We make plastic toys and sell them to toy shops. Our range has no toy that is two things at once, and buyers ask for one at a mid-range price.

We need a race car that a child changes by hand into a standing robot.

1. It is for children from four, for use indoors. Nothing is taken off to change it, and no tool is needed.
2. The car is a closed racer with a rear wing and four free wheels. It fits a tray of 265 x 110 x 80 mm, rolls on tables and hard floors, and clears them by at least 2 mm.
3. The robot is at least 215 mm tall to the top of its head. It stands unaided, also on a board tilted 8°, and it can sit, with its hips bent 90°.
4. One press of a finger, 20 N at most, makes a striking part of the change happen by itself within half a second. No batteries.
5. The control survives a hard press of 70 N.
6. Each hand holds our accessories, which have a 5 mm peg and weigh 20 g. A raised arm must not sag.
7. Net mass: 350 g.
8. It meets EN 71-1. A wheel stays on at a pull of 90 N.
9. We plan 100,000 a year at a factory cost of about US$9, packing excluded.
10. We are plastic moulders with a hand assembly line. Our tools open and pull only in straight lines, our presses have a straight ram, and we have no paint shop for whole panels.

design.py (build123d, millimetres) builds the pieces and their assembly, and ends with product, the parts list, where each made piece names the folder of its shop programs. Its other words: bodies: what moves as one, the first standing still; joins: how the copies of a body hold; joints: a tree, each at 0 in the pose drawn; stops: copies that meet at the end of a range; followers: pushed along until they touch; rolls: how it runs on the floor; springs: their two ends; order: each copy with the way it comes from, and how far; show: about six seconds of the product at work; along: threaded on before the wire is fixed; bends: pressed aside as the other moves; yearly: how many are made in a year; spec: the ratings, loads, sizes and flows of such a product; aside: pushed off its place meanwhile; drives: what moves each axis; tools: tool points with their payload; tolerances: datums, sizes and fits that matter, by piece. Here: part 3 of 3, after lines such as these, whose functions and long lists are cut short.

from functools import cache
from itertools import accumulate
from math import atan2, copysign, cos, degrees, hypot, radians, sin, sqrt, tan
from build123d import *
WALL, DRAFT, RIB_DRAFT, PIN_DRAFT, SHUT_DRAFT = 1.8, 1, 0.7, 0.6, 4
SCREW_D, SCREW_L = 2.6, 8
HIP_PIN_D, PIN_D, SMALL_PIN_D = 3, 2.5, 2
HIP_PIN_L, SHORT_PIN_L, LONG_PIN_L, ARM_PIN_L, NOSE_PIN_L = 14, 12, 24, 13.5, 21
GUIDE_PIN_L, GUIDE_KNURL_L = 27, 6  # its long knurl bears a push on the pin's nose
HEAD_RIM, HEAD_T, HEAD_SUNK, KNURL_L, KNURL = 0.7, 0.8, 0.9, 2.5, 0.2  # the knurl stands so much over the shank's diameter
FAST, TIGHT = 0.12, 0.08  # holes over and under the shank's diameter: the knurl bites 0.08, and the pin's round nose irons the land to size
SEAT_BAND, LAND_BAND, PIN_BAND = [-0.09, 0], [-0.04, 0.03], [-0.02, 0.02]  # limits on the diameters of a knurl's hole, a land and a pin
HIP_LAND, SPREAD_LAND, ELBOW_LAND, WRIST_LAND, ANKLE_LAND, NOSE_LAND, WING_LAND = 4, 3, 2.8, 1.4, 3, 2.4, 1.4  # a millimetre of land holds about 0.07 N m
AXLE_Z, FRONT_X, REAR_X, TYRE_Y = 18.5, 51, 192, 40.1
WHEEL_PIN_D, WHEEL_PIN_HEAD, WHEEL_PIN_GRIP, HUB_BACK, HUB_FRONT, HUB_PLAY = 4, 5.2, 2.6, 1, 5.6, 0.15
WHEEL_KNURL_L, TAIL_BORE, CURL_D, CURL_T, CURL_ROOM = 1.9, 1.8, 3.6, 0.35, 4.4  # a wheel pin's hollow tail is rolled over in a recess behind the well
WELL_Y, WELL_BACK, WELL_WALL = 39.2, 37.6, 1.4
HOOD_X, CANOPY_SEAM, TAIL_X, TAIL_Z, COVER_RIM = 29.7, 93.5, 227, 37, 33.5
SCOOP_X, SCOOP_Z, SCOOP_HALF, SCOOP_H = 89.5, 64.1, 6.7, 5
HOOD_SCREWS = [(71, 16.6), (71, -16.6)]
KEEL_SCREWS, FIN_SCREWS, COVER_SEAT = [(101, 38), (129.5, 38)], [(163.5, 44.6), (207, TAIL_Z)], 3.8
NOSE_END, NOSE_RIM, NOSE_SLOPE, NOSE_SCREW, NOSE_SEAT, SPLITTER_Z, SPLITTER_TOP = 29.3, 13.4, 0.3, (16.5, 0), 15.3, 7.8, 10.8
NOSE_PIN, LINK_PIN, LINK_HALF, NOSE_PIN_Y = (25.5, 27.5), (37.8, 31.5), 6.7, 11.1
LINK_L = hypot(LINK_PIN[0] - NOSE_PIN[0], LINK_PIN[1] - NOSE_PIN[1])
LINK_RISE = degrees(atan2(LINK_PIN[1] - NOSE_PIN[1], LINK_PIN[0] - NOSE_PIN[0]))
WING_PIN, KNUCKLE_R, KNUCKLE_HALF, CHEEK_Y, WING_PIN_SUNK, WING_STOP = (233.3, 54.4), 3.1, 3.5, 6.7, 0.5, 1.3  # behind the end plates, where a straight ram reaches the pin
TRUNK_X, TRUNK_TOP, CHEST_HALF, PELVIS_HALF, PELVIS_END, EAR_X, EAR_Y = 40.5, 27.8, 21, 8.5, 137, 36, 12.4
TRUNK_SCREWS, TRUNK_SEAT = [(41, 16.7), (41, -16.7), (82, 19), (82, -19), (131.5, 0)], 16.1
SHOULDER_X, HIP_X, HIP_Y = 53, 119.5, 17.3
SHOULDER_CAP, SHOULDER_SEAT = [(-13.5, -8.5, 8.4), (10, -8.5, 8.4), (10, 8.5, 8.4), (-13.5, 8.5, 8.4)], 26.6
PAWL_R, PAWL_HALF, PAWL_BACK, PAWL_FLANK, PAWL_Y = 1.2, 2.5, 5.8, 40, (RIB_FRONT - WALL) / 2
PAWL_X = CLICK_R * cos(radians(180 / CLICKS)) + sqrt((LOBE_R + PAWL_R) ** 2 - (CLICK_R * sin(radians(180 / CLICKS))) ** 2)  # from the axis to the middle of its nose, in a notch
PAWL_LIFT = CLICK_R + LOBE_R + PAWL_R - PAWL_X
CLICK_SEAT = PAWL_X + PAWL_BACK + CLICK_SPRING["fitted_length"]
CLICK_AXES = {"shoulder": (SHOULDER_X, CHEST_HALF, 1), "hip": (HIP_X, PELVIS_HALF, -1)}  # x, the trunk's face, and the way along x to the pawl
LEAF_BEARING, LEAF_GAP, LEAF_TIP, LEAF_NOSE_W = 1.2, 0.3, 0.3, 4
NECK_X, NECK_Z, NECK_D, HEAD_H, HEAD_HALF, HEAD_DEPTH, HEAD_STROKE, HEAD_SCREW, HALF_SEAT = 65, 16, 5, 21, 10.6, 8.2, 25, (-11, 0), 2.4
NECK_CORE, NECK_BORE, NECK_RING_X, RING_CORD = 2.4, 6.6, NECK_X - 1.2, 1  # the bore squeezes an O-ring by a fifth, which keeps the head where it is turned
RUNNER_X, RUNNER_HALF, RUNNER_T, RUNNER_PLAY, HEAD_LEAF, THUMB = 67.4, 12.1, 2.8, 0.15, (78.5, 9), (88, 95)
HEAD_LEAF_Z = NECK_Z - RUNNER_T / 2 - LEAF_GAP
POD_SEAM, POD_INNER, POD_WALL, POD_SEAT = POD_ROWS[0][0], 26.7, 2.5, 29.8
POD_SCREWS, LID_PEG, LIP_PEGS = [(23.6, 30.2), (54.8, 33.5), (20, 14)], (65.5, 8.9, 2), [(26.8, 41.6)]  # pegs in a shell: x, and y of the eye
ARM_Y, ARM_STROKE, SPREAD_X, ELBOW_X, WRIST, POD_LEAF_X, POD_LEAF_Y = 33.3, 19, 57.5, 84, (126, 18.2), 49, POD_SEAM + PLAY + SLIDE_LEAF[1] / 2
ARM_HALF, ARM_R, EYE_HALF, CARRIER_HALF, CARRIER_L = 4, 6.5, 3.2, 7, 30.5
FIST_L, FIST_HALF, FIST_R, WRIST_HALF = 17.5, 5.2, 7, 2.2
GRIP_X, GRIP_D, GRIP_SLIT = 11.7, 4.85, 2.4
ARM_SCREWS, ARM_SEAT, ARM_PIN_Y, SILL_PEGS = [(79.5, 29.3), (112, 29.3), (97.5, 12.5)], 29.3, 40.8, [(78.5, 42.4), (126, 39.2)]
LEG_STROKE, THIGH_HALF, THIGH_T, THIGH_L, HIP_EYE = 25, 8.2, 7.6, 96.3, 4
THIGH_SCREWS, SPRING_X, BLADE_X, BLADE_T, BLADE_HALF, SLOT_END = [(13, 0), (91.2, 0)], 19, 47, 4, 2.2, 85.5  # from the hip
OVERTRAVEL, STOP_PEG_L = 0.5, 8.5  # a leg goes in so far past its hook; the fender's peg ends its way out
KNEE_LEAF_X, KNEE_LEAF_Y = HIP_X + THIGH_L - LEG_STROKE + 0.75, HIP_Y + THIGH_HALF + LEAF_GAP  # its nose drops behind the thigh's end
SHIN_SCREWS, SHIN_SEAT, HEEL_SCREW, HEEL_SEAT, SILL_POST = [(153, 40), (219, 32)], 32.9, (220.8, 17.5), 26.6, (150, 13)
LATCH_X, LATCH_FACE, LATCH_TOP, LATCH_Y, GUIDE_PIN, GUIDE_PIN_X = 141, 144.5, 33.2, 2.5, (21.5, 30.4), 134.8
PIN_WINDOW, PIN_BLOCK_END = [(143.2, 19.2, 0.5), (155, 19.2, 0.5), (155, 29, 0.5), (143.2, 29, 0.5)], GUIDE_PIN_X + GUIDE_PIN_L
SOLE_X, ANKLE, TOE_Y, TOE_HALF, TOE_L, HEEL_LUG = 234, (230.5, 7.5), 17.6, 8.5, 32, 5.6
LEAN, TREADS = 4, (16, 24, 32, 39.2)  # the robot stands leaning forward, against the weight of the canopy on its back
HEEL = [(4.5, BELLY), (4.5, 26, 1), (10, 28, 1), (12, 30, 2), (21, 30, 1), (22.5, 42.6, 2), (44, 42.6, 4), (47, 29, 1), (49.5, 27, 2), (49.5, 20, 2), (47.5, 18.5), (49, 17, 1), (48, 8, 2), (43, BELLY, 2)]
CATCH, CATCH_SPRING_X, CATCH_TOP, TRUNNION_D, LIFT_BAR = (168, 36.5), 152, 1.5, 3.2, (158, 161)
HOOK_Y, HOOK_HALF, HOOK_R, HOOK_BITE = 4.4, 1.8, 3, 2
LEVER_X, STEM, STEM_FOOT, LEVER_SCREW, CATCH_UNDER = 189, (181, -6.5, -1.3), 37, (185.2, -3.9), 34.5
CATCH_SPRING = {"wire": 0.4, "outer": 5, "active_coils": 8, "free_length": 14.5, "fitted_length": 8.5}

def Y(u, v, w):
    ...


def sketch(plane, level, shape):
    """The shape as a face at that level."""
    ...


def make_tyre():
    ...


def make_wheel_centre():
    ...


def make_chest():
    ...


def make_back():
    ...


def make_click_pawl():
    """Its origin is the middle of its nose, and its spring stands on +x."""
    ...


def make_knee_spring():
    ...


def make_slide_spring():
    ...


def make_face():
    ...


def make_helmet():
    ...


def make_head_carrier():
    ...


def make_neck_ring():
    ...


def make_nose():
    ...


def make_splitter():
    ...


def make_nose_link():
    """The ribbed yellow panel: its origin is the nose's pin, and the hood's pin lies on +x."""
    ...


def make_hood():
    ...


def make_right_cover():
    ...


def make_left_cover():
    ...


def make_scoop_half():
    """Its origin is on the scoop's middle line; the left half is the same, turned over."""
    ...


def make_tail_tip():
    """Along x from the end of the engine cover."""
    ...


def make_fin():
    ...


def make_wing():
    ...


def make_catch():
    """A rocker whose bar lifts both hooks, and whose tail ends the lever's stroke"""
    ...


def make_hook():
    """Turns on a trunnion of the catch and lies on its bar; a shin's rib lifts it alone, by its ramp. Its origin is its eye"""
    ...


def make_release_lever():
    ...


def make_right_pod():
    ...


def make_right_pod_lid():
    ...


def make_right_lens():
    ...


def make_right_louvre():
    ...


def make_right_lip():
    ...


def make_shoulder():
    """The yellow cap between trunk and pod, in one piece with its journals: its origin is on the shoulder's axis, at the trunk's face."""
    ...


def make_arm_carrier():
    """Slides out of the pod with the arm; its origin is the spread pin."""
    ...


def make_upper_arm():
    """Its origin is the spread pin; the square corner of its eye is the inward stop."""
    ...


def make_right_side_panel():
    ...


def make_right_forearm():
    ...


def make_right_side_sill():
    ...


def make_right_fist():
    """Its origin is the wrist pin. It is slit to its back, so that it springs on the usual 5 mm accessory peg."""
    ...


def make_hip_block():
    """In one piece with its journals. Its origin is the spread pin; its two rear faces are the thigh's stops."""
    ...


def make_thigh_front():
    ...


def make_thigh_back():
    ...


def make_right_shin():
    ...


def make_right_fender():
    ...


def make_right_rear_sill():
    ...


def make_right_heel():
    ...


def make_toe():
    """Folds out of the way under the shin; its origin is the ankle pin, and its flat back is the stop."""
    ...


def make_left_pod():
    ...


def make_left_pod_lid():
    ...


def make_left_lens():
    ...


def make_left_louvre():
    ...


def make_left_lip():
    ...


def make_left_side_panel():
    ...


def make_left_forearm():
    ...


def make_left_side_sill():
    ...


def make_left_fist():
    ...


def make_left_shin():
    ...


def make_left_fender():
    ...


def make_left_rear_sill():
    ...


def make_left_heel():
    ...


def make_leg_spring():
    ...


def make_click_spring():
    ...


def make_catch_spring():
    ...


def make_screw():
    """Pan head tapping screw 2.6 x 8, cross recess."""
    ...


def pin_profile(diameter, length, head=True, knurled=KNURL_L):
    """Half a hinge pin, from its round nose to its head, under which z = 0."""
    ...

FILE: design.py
def wheel_pin_profile(rolled=True):
    """Half a wheel pin; its shoulder, z = 0, stops the press, and leaves the hub its play. Until it is rolled over, its tail is a straight tube."""
    knurl, shank, head, top = (PIN_D + KNURL) / 2, WHEEL_PIN_D / 2, WHEEL_PIN_HEAD / 2, HUB_FRONT - HUB_BACK + 2 * HUB_PLAY
    bore, tube, curl, floor = TAIL_BORE / 2, PIN_D / 2, CURL_D / 2, -WHEEL_KNURL_L - 0.2
    end = -WHEEL_PIN_GRIP - CURL_T * (1 if rolled else (curl ** 2 - bore ** 2) / (tube ** 2 - bore ** 2))
    tail = [(curl, end), (curl, -WHEEL_PIN_GRIP), (tube, -WHEEL_PIN_GRIP)] if rolled else [(tube, end)]
    return [(0, floor), (bore, floor), (bore, end), *tail, (tube, floor), (knurl, -WHEEL_KNURL_L), (knurl, 0), (shank, 0), (shank, top), (head, top), (head, top + 1.1, 0.6), (0, top + 1.1)]


def headed(profile):
    with BuildPart() as pin:
        revolve(sketch(Y, 0, profile), Axis.Z)  # the knurl is drawn plain
    return pin.part


@cache
def make_wheel_pin():
    return headed(wheel_pin_profile())


@cache
def make_hip_pin():
    return headed(pin_profile(HIP_PIN_D, HIP_PIN_L))


@cache
def make_short_pin():
    return headed(pin_profile(PIN_D, SHORT_PIN_L))


@cache
def make_long_pin():
    return headed(pin_profile(PIN_D, LONG_PIN_L))


@cache
def make_guide_pin():
    return headed(pin_profile(PIN_D, GUIDE_PIN_L, knurled=GUIDE_KNURL_L))


@cache
def make_arm_pin():
    """Shut in between side panel and forearm, it needs no head."""
    return headed(pin_profile(PIN_D, ARM_PIN_L, head=False))


@cache
def make_nose_pin():
    return headed(pin_profile(SMALL_PIN_D, NOSE_PIN_L))


# ---------------------------------------------------------------- assembly; of a pair of copies the right one is the first

SIDES = (1, -1)
UP = Rot(180, 0, 0)  # of a screw that is driven from below


def outward(x, y, z):
    """A place whose z points away from the car's middle."""
    return Pos(x, y, z) * Rot(copysign(90, -y), 0, 0)


def inward(x, y, z):
    """The place of a screw that is driven outward."""
    return Pos(x, y, z) * Rot(copysign(90, y), 0, 0)


def handed(x, y, z):
    """The place of a piece that is turned over for the left side."""
    return Pos(x, y, z) * Rot(0 if y > 0 else 180, 0, 0)


if __name__ == "__main__":
    here, screw, along_x = Location(), make_screw(), Rot(0, 90, 0)
    hubs = [outward(x, s * TYRE_Y, AXLE_Z) for x in (FRONT_X, REAR_X) for s in SIDES]
    pawls = [Pos(x + way * PAWL_X, s * (half + PAWL_Y), AXLE_Z) * Rot(0, 0, 90 - 90 * way) for x, half, way in CLICK_AXES.values() for s in SIDES]
    assembly = Compound(children=[
        here * make_chest(),  # Chest-1
        here * make_back(),  # Back-1
        here * make_hood(),  # Hood-1
        here * make_right_cover(),  # Right cover-1
        here * make_left_cover(),  # Left cover-1
        here * make_fin(),  # Fin-1
        here * make_wing(),  # Wing-1
        *[Pos(0, 0, SCOOP_Z) * Rot(turn, 0, 0) * make_scoop_half() for turn in (0, 180)],  # Scoop half
        Pos(TAIL_X, 0, TAIL_Z) * make_tail_tip(),  # Tail tip-1
        here * make_catch(),  # Catch-1
        here * make_release_lever(),  # Release lever-1
        *[Pos(CATCH[0], s * HOOK_Y, CATCH[1]) * make_hook() for s in SIDES],  # Hook
        *[Pos(CATCH_SPRING_X, s * HOOK_Y, CATCH[1] + HOOK_R) * make_catch_spring() for s in SIDES],  # Catch spring
        Pos(NOSE_PIN[0], 0, NOSE_PIN[1]) * Rot(0, -LINK_RISE, 0) * make_nose_link(),  # Nose link-1
        here * make_nose(),  # Nose-1
        here * make_splitter(),  # Splitter-1
        here * make_head_carrier(),  # Head carrier-1
        Pos(NECK_RING_X, 0, NECK_Z) * along_x * make_neck_ring(),  # Neck ring-1
        Pos(NECK_X, 0, NECK_Z) * make_face(),  # Face-1
        Pos(NECK_X, 0, NECK_Z) * make_helmet(),  # Helmet-1
        *[pawl * make_click_pawl() for pawl in pawls],  # Click pawl
        *[pawl * Pos(PAWL_BACK, 0, 0) * along_x * make_click_spring() for pawl in pawls],  # Click spring
        Pos(*HEAD_LEAF, HEAD_LEAF_Z) * make_slide_spring(),  # Head click spring-1
        *[Pos(POD_LEAF_X, s * POD_LEAF_Y, AXLE_Z + CARRIER_HALF + LEAF_GAP) * UP * make_slide_spring() for s in SIDES],  # Pod click spring
        *[handed(SHOULDER_X, s * CHEST_HALF, AXLE_Z) * make_shoulder() for s in SIDES],  # Shoulder
        here * make_right_pod(),  # Right pod-1
        here * make_left_pod(),  # Left pod-1
        here * make_right_pod_lid(),  # Right pod lid-1
        here * make_left_pod_lid(),  # Left pod lid-1
        here * make_right_lens(),  # Right lens-1
        here * make_left_lens(),  # Left lens-1
        here * make_right_louvre(),  # Right louvre-1
        here * make_left_louvre(),  # Left louvre-1
        here * make_right_lip(),  # Right lip-1
        here * make_left_lip(),  # Left lip-1
        *[Pos(SPREAD_X, s * ARM_Y, AXLE_Z) * make_arm_carrier() for s in SIDES],  # Arm carrier
        *[handed(SPREAD_X, s * ARM_Y, AXLE_Z) * make_upper_arm() for s in SIDES],  # Upper arm
        here * make_right_side_panel(),  # Right side panel-1
        here * make_left_side_panel(),  # Left side panel-1
        here * make_right_forearm(),  # Right forearm-1
        here * make_left_forearm(),  # Left forearm-1
        here * make_right_side_sill(),  # Right side sill-1
        here * make_left_side_sill(),  # Left side sill-1
        Pos(WRIST[0], ARM_Y, WRIST[1]) * make_right_fist(),  # Right fist-1
        Pos(WRIST[0], -ARM_Y, WRIST[1]) * make_left_fist(),  # Left fist-1
        *[handed(HIP_X, s * HIP_Y, AXLE_Z) * make_hip_block() for s in SIDES],  # Hip block
        *[Pos(HIP_X, s * HIP_Y, AXLE_Z) * make_thigh_front() for s in SIDES],  # Thigh front
        *[Pos(HIP_X, s * HIP_Y, AXLE_Z) * make_thigh_back() for s in SIDES],  # Thigh back
        *[Pos(HIP_X + SPRING_X, s * HIP_Y, AXLE_Z) * along_x * make_leg_spring() for s in SIDES],  # Leg spring
        *[inward(KNEE_LEAF_X, s * KNEE_LEAF_Y, AXLE_Z) * make_knee_spring() for s in SIDES],  # Knee click spring
        here * make_right_shin(),  # Right shin-1
        here * make_left_shin(),  # Left shin-1
        here * make_right_fender(),  # Right fender-1
        here * make_left_fender(),  # Left fender-1
        here * make_right_rear_sill(),  # Right rear sill-1
        here * make_left_rear_sill(),  # Left rear sill-1
        here * make_right_heel(),  # Right heel-1
        here * make_left_heel(),  # Left heel-1
        *[Pos(ANKLE[0], s * TOE_Y, ANKLE[1]) * make_toe() for s in SIDES],  # Toe
        *[hub * make_tyre() for hub in hubs],  # Tyre
        *[hub * make_wheel_centre() for hub in hubs],  # Wheel centre
        *[hub * Pos(0, 0, HUB_BACK - HUB_PLAY) * make_wheel_pin() for hub in hubs],  # Wheel pin
        *[Pos(SPREAD_X, s * ARM_Y, AXLE_Z + CARRIER_HALF - HEAD_SUNK) * make_short_pin() for s in SIDES],  # Spread pin
        *[Pos(HIP_X, s * HIP_Y, AXLE_Z + THIGH_T - HEAD_SUNK) * make_hip_pin() for s in SIDES],  # Hip pin
        *[outward(ELBOW_X, s * ARM_PIN_Y, AXLE_Z) * make_arm_pin() for s in SIDES],  # Elbow pin
        *[outward(WRIST[0], s * ARM_PIN_Y, WRIST[1]) * make_arm_pin() for s in SIDES],  # Wrist pin
        *[Pos(PIN_BLOCK_END, s * GUIDE_PIN[0], GUIDE_PIN[1]) * along_x * make_guide_pin() for s in SIDES],  # Guide pin
        *[inward(ANKLE[0], s * (HEEL[0][0] + HEAD_SUNK), ANKLE[1]) * make_long_pin() for s in SIDES],  # Ankle pin
        *[outward(x, NOSE_PIN_Y, z) * make_nose_pin() for x, z in (NOSE_PIN, LINK_PIN)],  # Nose pin

        outward(WING_PIN[0], CHEEK_Y - WING_PIN_SUNK, WING_PIN[1]) * make_short_pin(),  # Wing pin-1
        *[Pos(x, y, TRUNK_SEAT) * UP * screw for x, y in TRUNK_SCREWS],  # Trunk screw
        *[Pos(x, y, TRUNK_TOP - WALL) * UP * screw for x, y in HOOD_SCREWS],  # Hood screw
        *[outward(x, COVER_SEAT, z) * screw for x, z in KEEL_SCREWS + FIN_SCREWS],  # Cover screw
        Pos(*NOSE_SCREW, NOSE_SEAT) * UP * screw,  # Nose screw-1
        Pos(NECK_X, 0, NECK_Z) * Pos(*HEAD_SCREW, HALF_SEAT) * screw,  # Head screw-1
        Pos(*LEVER_SCREW, CATCH_UNDER) * UP * screw,  # Lever screw-1
        *[outward(SHOULDER_X, s * SHOULDER_SEAT, AXLE_Z) * screw for s in SIDES],  # Shoulder screw
        *[inward(x, s * POD_SEAT, z) * screw for s in SIDES for x, z in POD_SCREWS],  # Pod screw
        *[inward(x, s * ARM_SEAT, z) * screw for s in SIDES for x, z in ARM_SCREWS],  # Forearm screw
        *[Pos(HIP_X + x, s * HIP_Y + y, AXLE_Z + HALF_SEAT) * screw for s in SIDES for x, y in THIGH_SCREWS],  # Thigh screw
        *[inward(x, s * SHIN_SEAT, z) * screw for s in SIDES for x, z in SHIN_SCREWS],  # Shin screw
        *[inward(HEEL_SCREW[0], s * HEEL_SEAT, HEEL_SCREW[1]) * screw for s in SIDES],  # Heel screw
    ])


# ---------------------------------------------------------------- product

BLUE, YELLOW, BLACK, RED, GOLD, GREY, PALE = (f"{colour} plastic" for colour in ("#0a78d2", "#fbc010", "#17181a", "#c2182b", "#a98a45", "#4a4c4e", "#c9ced4"))
ALONG_X, ALONG_Y, ALONG_Z, FROM_FRONT, FROM_BELOW = [1, 0, 0], [0, 1, 0], [0, 0, 1], [-1, 0, 0], [0, 0, -1]
WING_FOLD, RELEASE_TILT, LINK_FOLD, LINK_END, NOSE_FOLD, HIP_SWING, HIP_SPREAD, SQUARE = 90, 7.5, 92, 134, 95, 105, 30, 90
TOE_OUT = SQUARE - LEAN
HANDS = (("right", 1, 1), ("left", -1, 2))  # name, side, number of the copy


def moulded(finish, *names, material="ABS", **more):
    return {name: {"folder": name.lower().replace(" ", "_"), "material": material, "finish": finish, **more} for name in names}


def paired(*names):
    return [f"{hand} {name}" for name in names for hand in ("Right", "Left")]


def pins(folder, *names, **more):
    return {name: {"folder": folder, "material": "cold-heading steel C10C", "finish": "nickel", **more} for name in names}


def share(name, each, n):
    """The n-th lot of copies."""
    return [f"{name}-{each * (n - 1) + k + 1}" for k in range(each)]


def limb_bodies(hand, s, n):
    own = hand.title()
    return {f"{hand} toe": [f"Toe-{n}"],
            f"{hand} shin": [*(f"{own} {name}-1" for name in ("shin", "fender", "rear sill", "heel")), f"Guide pin-{n}", f"Ankle pin-{n}", f"Knee click spring-{n}", f"Wheel pin-{n + 2}", *share("Shin screw", 2, n), f"Heel screw-{n}"],
            f"{hand} thigh": [f"Thigh front-{n}", f"Thigh back-{n}", f"Hip pin-{n}", f"Leg spring-{n}", *share("Thigh screw", 2, n)],
            f"{hand} hip": [f"Hip block-{n}"],
            f"{hand} pod": [*(f"{own} {name}-1" for name in ("pod", "pod lid", "lens", "louvre", "lip")), f"Shoulder-{n}", f"Shoulder screw-{n}", f"Pod click spring-{n}", f"Wheel pin-{n}", *share("Pod screw", 3, n)],
            f"{hand} carrier": [f"Arm carrier-{n}", f"Spread pin-{n}"],
            f"{hand} upper arm": [f"Upper arm-{n}"],
            f"{hand} forearm": [*(f"{own} {name}-1" for name in ("side panel", "forearm", "side sill")), f"Elbow pin-{n}", f"Wrist pin-{n}", *share("Forearm screw", 3, n)],
            f"{hand} fist": [f"{own} fist-1"],
            f"{hand} shoulder pawl": [f"Click pawl-{n}"],
            f"{hand} hip pawl": [f"Click pawl-{n + 2}"],
            f"{hand} hook": [f"Hook-{n}"],
            f"{hand} front wheel": [f"Tyre-{n}", f"Wheel centre-{n}"],
            f"{hand} rear wheel": [f"Tyre-{n + 2}", f"Wheel centre-{n + 2}"]}


def limb_joins(hand, s, n):
    own = hand.title()
    riveted = [(f"Wheel pin-{n}", f"{own} pod-1"), (f"Wheel pin-{n + 2}", f"{own} fender-1")]
    pressed = [(f"Spread pin-{n}", f"Arm carrier-{n}"), (f"Elbow pin-{n}", f"{own} side panel-1"), (f"Wrist pin-{n}", f"{own} side panel-1"),
               (f"Hip pin-{n}", f"Thigh back-{n}"), (f"Guide pin-{n}", f"{own} shin-1"), (f"Ankle pin-{n}", f"{own} heel-1")]
    # Solvent cement holds the small trim
    bonded = [*((f"{own} {name}-1", f"{own} pod-1") for name in ("lens", "louvre")), *((f"Wheel centre-{k}", f"Tyre-{k}") for k in (n, n + 2)), (f"Scoop half-{n}", f"{own} cover-1")]
    return [*([*pair, "stake"] for pair in riveted), *([*pair, "press"] for pair in pressed), *([*pair, "glue"] for pair in bonded)]


def joint(name, kind, on, moves, at, axis, end=None, start=0, **more):
    return {"name": name, "type": kind, "on": on, "moves": moves, "at": list(at), "axis": axis, **({"range": [start, end]} if end else {}), **more}


def from_the_foot(link):
    # The trunk carries all limbs, and a hand holds it to change the toy and stand it up; here it rises on its left toe, from which that leg's joints count
    return {**link, "on": link["moves"], "moves": link["on"], "axis": [-k for k in link["axis"]]}


LEGS_OUT = {"release": RELEASE_TILT, "right knee": LEG_STROKE, "left knee": LEG_STROKE}


def limb_joints(hand, s, n):
    own, hip = hand.title(), (HIP_X, s * HIP_Y, AXLE_Z)
    arm_out = {**LEGS_OUT, f"{hand} arm slide": ARM_STROKE}
    arm_raised = {**LEGS_OUT, f"{hand} shoulder": 180}
    # The knee only slides; its hook holds it in, and its leaf holds it out against the fender's peg
    leg = [joint(f"{hand} hip", "hinge", "trunk", f"{hand} hip", hip, ALONG_Y, HIP_SWING, after=arm_raised, holds_by=[f"Click pawl-{n + 2}", f"Hip block-{n}"], lifted=True),
           joint(f"{hand} hip spread", "hinge", f"{hand} hip", f"{hand} thigh", hip, [0, 0, s], HIP_SPREAD, after=arm_raised, holds_by=[f"Hip pin-{n}", f"Hip block-{n}"], lifted=True),
           joint(f"{hand} knee", "slide", f"{hand} thigh", f"{hand} shin", hip, ALONG_X, LEG_STROKE, -OVERTRAVEL, after={"release": RELEASE_TILT}, holds_by=[f"Hook-{n}", f"{own} shin-1"]),
           joint(f"{hand} ankle", "hinge", f"{hand} shin", f"{hand} toe", (ANKLE[0], s * TOE_Y, ANKLE[1]), [0, -1, 0], TOE_OUT, holds_by=[f"Ankle pin-{n}", f"Toe-{n}"], lifted=True)]
    return [*(leg if s > 0 else map(from_the_foot, leg)),
            joint(f"{hand} shoulder", "hinge", "trunk", f"{hand} pod", (SHOULDER_X, s * CHEST_HALF, AXLE_Z), ALONG_Y, after={**arm_out, f"{hand} wrist": 2 * SQUARE}, holds_by=[f"Click pawl-{n}", f"Shoulder-{n}"], lifted=True),
            joint(f"{hand} arm slide", "slide", f"{hand} pod", f"{hand} carrier", (SPREAD_X, s * ARM_Y, AXLE_Z), ALONG_X, ARM_STROKE, after=LEGS_OUT, holds_by=[f"Pod click spring-{n}", f"Arm carrier-{n}"]),
            joint(f"{hand} arm spread", "hinge", f"{hand} carrier", f"{hand} upper arm", (SPREAD_X, s * ARM_Y, AXLE_Z), [0, 0, s], SQUARE, after=arm_out, holds_by=[f"Spread pin-{n}", f"Upper arm-{n}"]),
            joint(f"{hand} elbow", "hinge", f"{hand} upper arm", f"{hand} forearm", (ELBOW_X, s * ARM_Y, AXLE_Z), ALONG_Y, SQUARE, after=arm_out, holds_by=[f"Elbow pin-{n}", f"Upper arm-{n}"], lifted=True),
            joint(f"{hand} wrist", "hinge", f"{hand} forearm", f"{hand} fist", (WRIST[0], s * ARM_Y, WRIST[1]), [0, -1, 0], 2 * SQUARE, after=arm_out, holds_by=[f"Wrist pin-{n}", f"{own} fist-1"], lifted=True),
            *(joint(f"{hand} {name} pawl", "slide", "trunk", f"{hand} {name} pawl", (x + way * PAWL_X, s * (half + PAWL_Y), AXLE_Z), [way, 0, 0], PAWL_LIFT) for name, (x, half, way) in CLICK_AXES.items()),
            joint(f"{hand} hook", "hinge", "trunk", f"{hand} hook", (CATCH[0], s * HOOK_Y, CATCH[1]), ALONG_Y, RELEASE_TILT),
            joint(f"{hand} front wheel", "hinge", f"{hand} pod", f"{hand} front wheel", (FRONT_X, s * TYRE_Y, AXLE_Z), ALONG_Y),
            joint(f"{hand} rear wheel", "hinge", f"{hand} shin", f"{hand} rear wheel", (REAR_X, s * TYRE_Y, AXLE_Z), ALONG_Y)]


def limb_stops(hand, s, n):
    own = hand.title()
    return [{"joint": f"{hand} {name}", "at": at, "between": list(pair)} for name, at, pair in (
        ("knee", -OVERTRAVEL, (f"{own} shin-1", f"Thigh back-{n}")), ("knee", LEG_STROKE, (f"{own} fender-1", f"Thigh back-{n}")),
        ("arm slide", 0, (f"Arm carrier-{n}", f"{own} pod lid-1")), ("arm slide", ARM_STROKE, (f"Arm carrier-{n}", f"{own} pod lid-1")))]


def limb_followers(hand, s, n):
    return [{"joint": f"{hand} {name}", "between": list(pair), "toward": -1} for name, pair in (
        ("shoulder pawl", (f"Click pawl-{n}", f"Shoulder-{n}")), ("hip pawl", (f"Click pawl-{n + 2}", f"Hip block-{n}")), ("hook", (f"Hook-{n}", "Catch-1")))]


def limb_springs(hand, s, n):
    hook = CATCH[1] + HOOK_R
    return [{"copy": f"Leg spring-{n}", "from": [f"{hand} thigh", [HIP_X + SPRING_X, s * HIP_Y, AXLE_Z]], "to": [f"{hand} shin", [HIP_X + BLADE_X, s * HIP_Y, AXLE_Z]]},
            {"copy": f"Catch spring-{n}", "from": ["trunk", [CATCH_SPRING_X, s * HOOK_Y, hook + CATCH_SPRING["fitted_length"]]], "to": [f"{hand} hook", [CATCH_SPRING_X, s * HOOK_Y, hook]]},
            *({"copy": f"Click spring-{n + 2 * k}", "from": ["trunk", [x + way * CLICK_SEAT, s * (half + PAWL_Y), AXLE_Z]], "to": [f"{hand} {name} pawl", [x + way * (PAWL_X + PAWL_BACK), s * (half + PAWL_Y), AXLE_Z]]}
              for k, (name, (x, half, way)) in enumerate(CLICK_AXES.items()))]


def limb_leaves(hand, s, n):
    return [[f"Pod click spring-{n}", f"Arm carrier-{n}"], *([f"Knee click spring-{n}", f"Thigh {half}-{n}"] for half in ("front", "back"))]


def put(copies, way=None, travel=30):
    copies = [copies] if isinstance(copies, str) else copies
    return {"put": copies, **({"from": way, "travel": travel} if way else {})}


def limb_groups(hand, s, n):
    own, out, inner = hand.title(), [0, s, 0], [0, -s, 0]

    def wheel(k):
        return [put(f"Tyre-{k}", out, 20), put(f"Wheel centre-{k}", out, 20), put(f"Wheel pin-{k}", out, 20)]

    # The leg spring goes in free; the shin's blade enters behind it at the slot's end, and squeezes it as the thigh is pushed home.
    entry = SLOT_END - BLADE_X - BLADE_T - 0.2
    return [{"group": f"{hand} upper arm", "steps": [put(f"Arm carrier-{n}"), put(f"Upper arm-{n}", ALONG_X, 15), put(f"Spread pin-{n}", ALONG_Z, 20)]},
            {"group": f"{hand} forearm", "steps": [put(f"{own} side panel-1"), put([f"Elbow pin-{n}", f"Wrist pin-{n}"], inner), put(f"{own} side sill-1", inner), put(f"@{hand} upper arm", inner), put(f"{own} fist-1", inner),
                                                   put(f"{own} forearm-1", inner), put(share("Forearm screw", 3, n), inner)]},
            {"group": f"{hand} lid", "steps": [put(f"Shoulder-{n}"), put(f"{own} pod lid-1", out), put(f"Shoulder screw-{n}", out)]},
            {"group": f"{hand} arm", "steps": [put(f"{own} pod-1"), *wheel(n), put(f"{own} lens-1", FROM_FRONT, 20), put(f"{own} louvre-1", ALONG_Z, 20), put(f"{own} lip-1", inner), put(f"Pod click spring-{n}", inner),
                                               put(f"@{hand} forearm", inner), put(f"@{hand} lid", inner), put(share("Pod screw", 3, n), inner)]},
            {"group": f"{hand} thigh", "steps": [put(f"Thigh front-{n}"), put([f"Hip block-{n}", f"Leg spring-{n}"], ALONG_Z), put(f"Thigh back-{n}", ALONG_Z), put([f"Hip pin-{n}", *share("Thigh screw", 2, n)], ALONG_Z)]},
            {"group": f"{hand} fender", "steps": [put(f"{own} fender-1"), put(f"{own} rear sill-1", inner), put(f"{own} heel-1", inner, 50), *wheel(n + 2), put(f"Knee click spring-{n}", inner)]},
            {"group": f"{hand} leg", "steps": [put(f"{own} shin-1"), put(f"Guide pin-{n}", ALONG_X, 80), {"put": [f"@{hand} thigh"], "path": [[-entry, 0, 0], [0, s * 50, 0]]}, put(f"@{hand} fender", out, 50),
                                               put([*share("Shin screw", 2, n), f"Heel screw-{n}"], inner, 45), put(f"Toe-{n}", FROM_BELOW, 15), put(f"Ankle pin-{n}", inner, 35)]}]


def shin_copies(hand, s, n):
    """All that a leg spring pushes out."""
    return [copy for body in ("shin", "toe", "rear wheel") for copy in limb_bodies(hand, s, n)[f"{hand} {body}"]]


def for_both(make):
    return [item for hand in HANDS for item in make(*hand)]


def seat_fit(*at, pin=PIN_D):
    return {"at": list(at), "d": pin + FAST, "size": SEAT_BAND}


def land_fit(*at, pin=PIN_D):
    return {"at": list(at), "d": pin - TIGHT, "size": LAND_BAND}


def knurl_fit(pin=PIN_D):
    return {"at": [0, 0, -1], "d": pin + KNURL, "size": PIN_BAND}


def pin_fits(pin=PIN_D):
    return [knurl_fit(pin), {"at": [0, 0, -2 * KNURL_L], "d": pin, "size": PIN_BAND}]


def limb_fits(hand, s, n):
    own = hand.title()
    return {f"{own} pod": [seat_fit(FRONT_X, s * WELL_Y, AXLE_Z)], f"{own} fender": [seat_fit(REAR_X, s * WELL_Y, AXLE_Z)],
            f"{own} side panel": [seat_fit(x, s * (ARM_PIN_Y - 1), z) for x, z in ((ELBOW_X, AXLE_Z), WRIST)],
            f"{own} shin": [seat_fit(PIN_BLOCK_END - 1, s * GUIDE_PIN[0], GUIDE_PIN[1])],
            f"{own} heel": [seat_fit(ANKLE[0], s * (HEEL[0][0] + HEAD_SUNK + 1), ANKLE[1])],
            f"{own} fist": [land_fit(0, s * (WRIST_LAND / 2 - WRIST_HALF), 0)]}


# The core pins are fitted at the trial shots, so that every knurl and every land stays tight
FITS = {**limb_fits(*HANDS[0]), **limb_fits(*HANDS[1]),
        "Arm carrier": [seat_fit(0, 0, CARRIER_HALF - HEAD_SUNK - 1)],
        "Upper arm": [land_fit(0, 0, SPREAD_LAND / 2 - EYE_HALF), land_fit(ELBOW_X - SPREAD_X, ELBOW_LAND / 2 - ARM_HALF, 0)],
        "Thigh back": [seat_fit(0, 0, THIGH_T - HEAD_SUNK - 1, pin=HIP_PIN_D)], "Hip block": [land_fit(0, 0, 0, pin=HIP_PIN_D)],
        "Toe": [land_fit(0, TOE_HALF - ANKLE_LAND / 2, 0)],
        **{name: [seat_fit(x, NOSE_PIN_Y - 1, z, pin=SMALL_PIN_D)] for name, (x, z) in (("Nose", NOSE_PIN), ("Hood", LINK_PIN))},
        "Nose link": [land_fit(u, NOSE_LAND / 2 - LINK_HALF, 0, pin=SMALL_PIN_D) for u in (0, LINK_L)],
        "Wing": [seat_fit(WING_PIN[0], CHEEK_Y - WING_PIN_SUNK - 1, WING_PIN[1])], "Fin": [land_fit(WING_PIN[0], 0, WING_PIN[1])],
        **{f"{name} pin": pin_fits() for name in ("Spread", "Elbow", "Wrist", "Ankle", "Wing")},
        "Hip pin": pin_fits(HIP_PIN_D), "Nose pin": pin_fits(SMALL_PIN_D), "Wheel pin": [knurl_fit()], "Guide pin": [knurl_fit()]}

NOSE_DOWN = {"nose link": LINK_FOLD, "nose": NOSE_FOLD}

product = {
    "name": "Transforming race car robot toy",
    "yearly": 100000,
    "pieces": {**moulded(BLUE, "Chest", "Back", "Hood", "Fin", "Nose", "Helmet", *paired("cover", "pod", "pod lid", "side panel", "forearm", "shin", "fender")),
               **moulded(YELLOW, "Scoop half", "Nose link", "Toe", *paired("heel")), **moulded(YELLOW, "Shoulder", material="acetal (POM)"),
               **moulded(BLACK, "Wing", "Splitter", "Tyre", *paired("lip", "side sill", "rear sill")),
               **moulded(GREY, "Upper arm", *paired("fist", "louvre")),
               **moulded(PALE, "Face", "Thigh front", "Thigh back"),
               **moulded(RED, "Release lever"), **moulded(GOLD, "Wheel centre"),
               **moulded("clear", "Tail tip", *paired("lens"), material="PC"),
               **moulded(GREY, "Catch", "Hook", "Head carrier", "Arm carrier", "Hip block", material="acetal (POM)"),
               **moulded(PALE, "Click pawl", material="PA6"),
               **moulded(PALE, "Knee click spring", folder="knee_spring", material="acetal (POM)", flexible=True),
               **moulded(PALE, "Head click spring", "Pod click spring", folder="slide_spring", material="acetal (POM)", flexible=True),
               "Neck ring": {"bought": f"ORING {NECK_D}x{RING_CORD}"},
               **{f"{name} spring": {"folder": f"{name.lower()}_spring", "material": "spring steel", "finish": "steel"} for name in ("Leg", "Catch", "Click")},
               **{f"{name} screw": {"bought": f"TAPPING {SCREW_D}x{SCREW_L}"} for name in ("Trunk", "Hood", "Cover", "Nose", "Head", "Lever", "Shoulder", "Pod", "Forearm", "Thigh", "Shin", "Heel")},
               **pins("wheel_pin", "Wheel pin", set=True), **pins("hip_pin", "Hip pin"), **pins("nose_pin", "Nose pin"),
               **pins("short_pin", "Spread pin", "Wing pin"), **pins("long_pin", "Ankle pin"), **pins("guide_pin", "Guide pin"), **pins("arm_pin", "Elbow pin", "Wrist pin")},
    "bodies": {**limb_bodies(*HANDS[1]), **limb_bodies(*HANDS[0]),
               "trunk": ["Chest-1", "Back-1", "Hood-1", "Right cover-1", "Left cover-1", "Fin-1", "Tail tip-1", "Nose pin-2", *share("Catch spring", 2, 1), *share("Scoop half", 2, 1),
                         *share("Click spring", 4, 1), "Head click spring-1", *share("Trunk screw", 5, 1), *share("Hood screw", 2, 1), *share("Cover screw", 4, 1)],
               "wing": ["Wing-1", "Wing pin-1"], "catch": ["Catch-1", "Release lever-1", "Lever screw-1"], "nose link": ["Nose link-1"], "nose": ["Nose-1", "Splitter-1", "Nose screw-1", "Nose pin-1"],
               "neck": ["Head carrier-1", "Neck ring-1"], "head": ["Face-1", "Helmet-1", "Head screw-1"]},
    "joins": [*for_both(limb_joins), ["Nose pin-1", "Nose-1", "press"], ["Nose pin-2", "Hood-1", "press"], ["Wing pin-1", "Wing-1", "press"]],
    "joints": [*for_both(limb_joints),
               joint("wing", "hinge", "trunk", "wing", (WING_PIN[0], 0, WING_PIN[1]), ALONG_Y, WING_FOLD, holds_by=["Wing pin-1", "Fin-1"]),
               joint("release", "hinge", "trunk", "catch", (CATCH[0], 0, CATCH[1]), ALONG_Y, RELEASE_TILT),
               joint("nose link", "hinge", "trunk", "nose link", (LINK_PIN[0], 0, LINK_PIN[1]), ALONG_Y, LINK_END, holds_by=["Nose pin-2", "Nose link-1"], lifted=True),
               joint("nose", "hinge", "nose link", "nose", (NOSE_PIN[0], 0, NOSE_PIN[1]), ALONG_Y, NOSE_FOLD, after={"nose link": LINK_FOLD}, holds_by=["Nose pin-1", "Nose link-1"], lifted=True),
               joint("head lift", "slide", "trunk", "neck", (NECK_X, 0, NECK_Z), FROM_FRONT, HEAD_STROKE, after=NOSE_DOWN, holds_by=["Head click spring-1", "Head carrier-1"]),
               joint("neck", "hinge", "neck", "head", (NECK_X, 0, NECK_Z), ALONG_X, after={**NOSE_DOWN, "head lift": HEAD_STROKE}, holds_by=["Neck ring-1", "Helmet-1"])],
    "stops": [*for_both(limb_stops), *({"joint": "head lift", "at": at, "between": ["Head carrier-1", "Chest-1"]} for at in (0, HEAD_STROKE)),
              {"joint": "release", "at": RELEASE_TILT, "between": ["Catch-1", "Right cover-1"]}],
    "followers": for_both(limb_followers),
    "springs": for_both(limb_springs),
    "bends": [*for_both(limb_leaves), ["Head click spring-1", "Head carrier-1"]],
    "rolls": {"along": FROM_FRONT, "wheels": [[f"{hand} {end} wheel", f"Tyre-{n + k}"] for end, k in (("front", 0), ("rear", 2)) for hand, s, n in HANDS]},
    "order": [*for_both(limb_groups),
              # The neck ring is stretched over its flange, and the short springs of hooks and pawls are squeezed as they go in
              {"group": "head", "steps": [put("Head carrier-1"), put("Neck ring-1", FROM_FRONT, 10), put("Face-1", FROM_BELOW), put("Helmet-1", ALONG_Z), put("Head screw-1", ALONG_Z)]},
              {"group": "front", "steps": [put("Nose-1"), put("Nose link-1", ALONG_Z), put("Nose pin-1", ALONG_Y, 45), put("Splitter-1", FROM_BELOW), put("Nose screw-1", FROM_BELOW),
                                           put("Hood-1", ALONG_X), put("Nose pin-2", ALONG_Y, 45)]},
              {"group": "catch", "steps": [put("Catch-1"), put("Hook-2", [0, -1, 0], 15)]},
              {"group": "top", "steps": [put("Back-1"), put("@front", ALONG_Z, 40), put(share("Hood screw", 2, 1), FROM_BELOW), put("Left cover-1", [0, -1, 0], 40),
                                         put(["Scoop half-2", "Tail tip-1", "@catch"], ALONG_Y, 40), put("Catch spring-2", ALONG_Y), put("Fin-1", ALONG_Y),
                                         put(["Hook-1", "Scoop half-1"], ALONG_Y), put("Catch spring-1", ALONG_Y), put("Right cover-1", ALONG_Y, 40),
                                         put(share("Cover screw", 4, 1), ALONG_Y, 40), {"put": ["Release lever-1"], "path": [[0, 0, 12], [0, -5, 0], [0, 0, 25]]}, put("Lever screw-1", FROM_BELOW),
                                         put("Wing-1", ALONG_Z), put("Wing pin-1", ALONG_Y, 60)]},
              put("Chest-1"), put("Head click spring-1", ALONG_Z), put("@head", ALONG_Z), put(["@right arm", "@left arm"], ALONG_Z, 50), put("@right leg", ALONG_Z, 50), put("@left leg", ALONG_Z, 50),
              *({"put": share("Click pawl", 2, k + 1), "path": [[way, 0, 0], [0, 0, 45]]} for k, (_, _, way) in enumerate(CLICK_AXES.values())), put(share("Click spring", 4, 1), ALONG_Z, 45),
              {**put("@top", ALONG_Z, 70), "aside": {copy: [LEG_STROKE, 0, 0] for copy in for_both(shin_copies)}}, put(share("Trunk screw", 5, 1), FROM_BELOW)],
    "drives": [],  # a hand moves every axis, and springs push the legs out: there is no motor, cell, board or cable
    "tools": [{"on": f"{hand.title()} fist-1", "at": [WRIST[0] - GRIP_X, s * ARM_Y, WRIST[1]], "payload_kg": 0.02} for hand, s, n in HANDS],
    "show": [{"move": {"roll": 120}, "seconds": 1},
             {"move": {"release": RELEASE_TILT}, "seconds": 0.4},
             {"move": {"right knee": LEG_STROKE, "left knee": LEG_STROKE}, "seconds": 0.3},
             {"move": {"release": 0, "wing": WING_FOLD, "right ankle": TOE_OUT, "left ankle": TOE_OUT}, "seconds": 1.2},
             {"move": {"nose link": LINK_FOLD, "right arm slide": ARM_STROKE, "left arm slide": ARM_STROKE}, "seconds": 0.6},
             {"move": {"nose": NOSE_FOLD, "right elbow": SQUARE, "left elbow": SQUARE}, "seconds": 0.6},
             {"move": {"head lift": HEAD_STROKE, "right wrist": 2 * SQUARE, "left wrist": 2 * SQUARE}, "seconds": 0.7},
             {"move": {"right arm spread": 45, "left arm spread": 45, "right elbow": 45, "neck": 40}, "seconds": 0.7},
             {"move": {"right shoulder": 90, "left shoulder": -30, "right hip spread": 15, "left hip spread": 10, "neck": -40}, "seconds": 0.8},
             {"move": {"right hip": 60, "left hip": 30, "right elbow": 0, "neck": 0}, "seconds": 0.7}],
    "tolerances": {name: {"features": features} for name, features in FITS.items()},
    "spec": {"grams": 350},
}
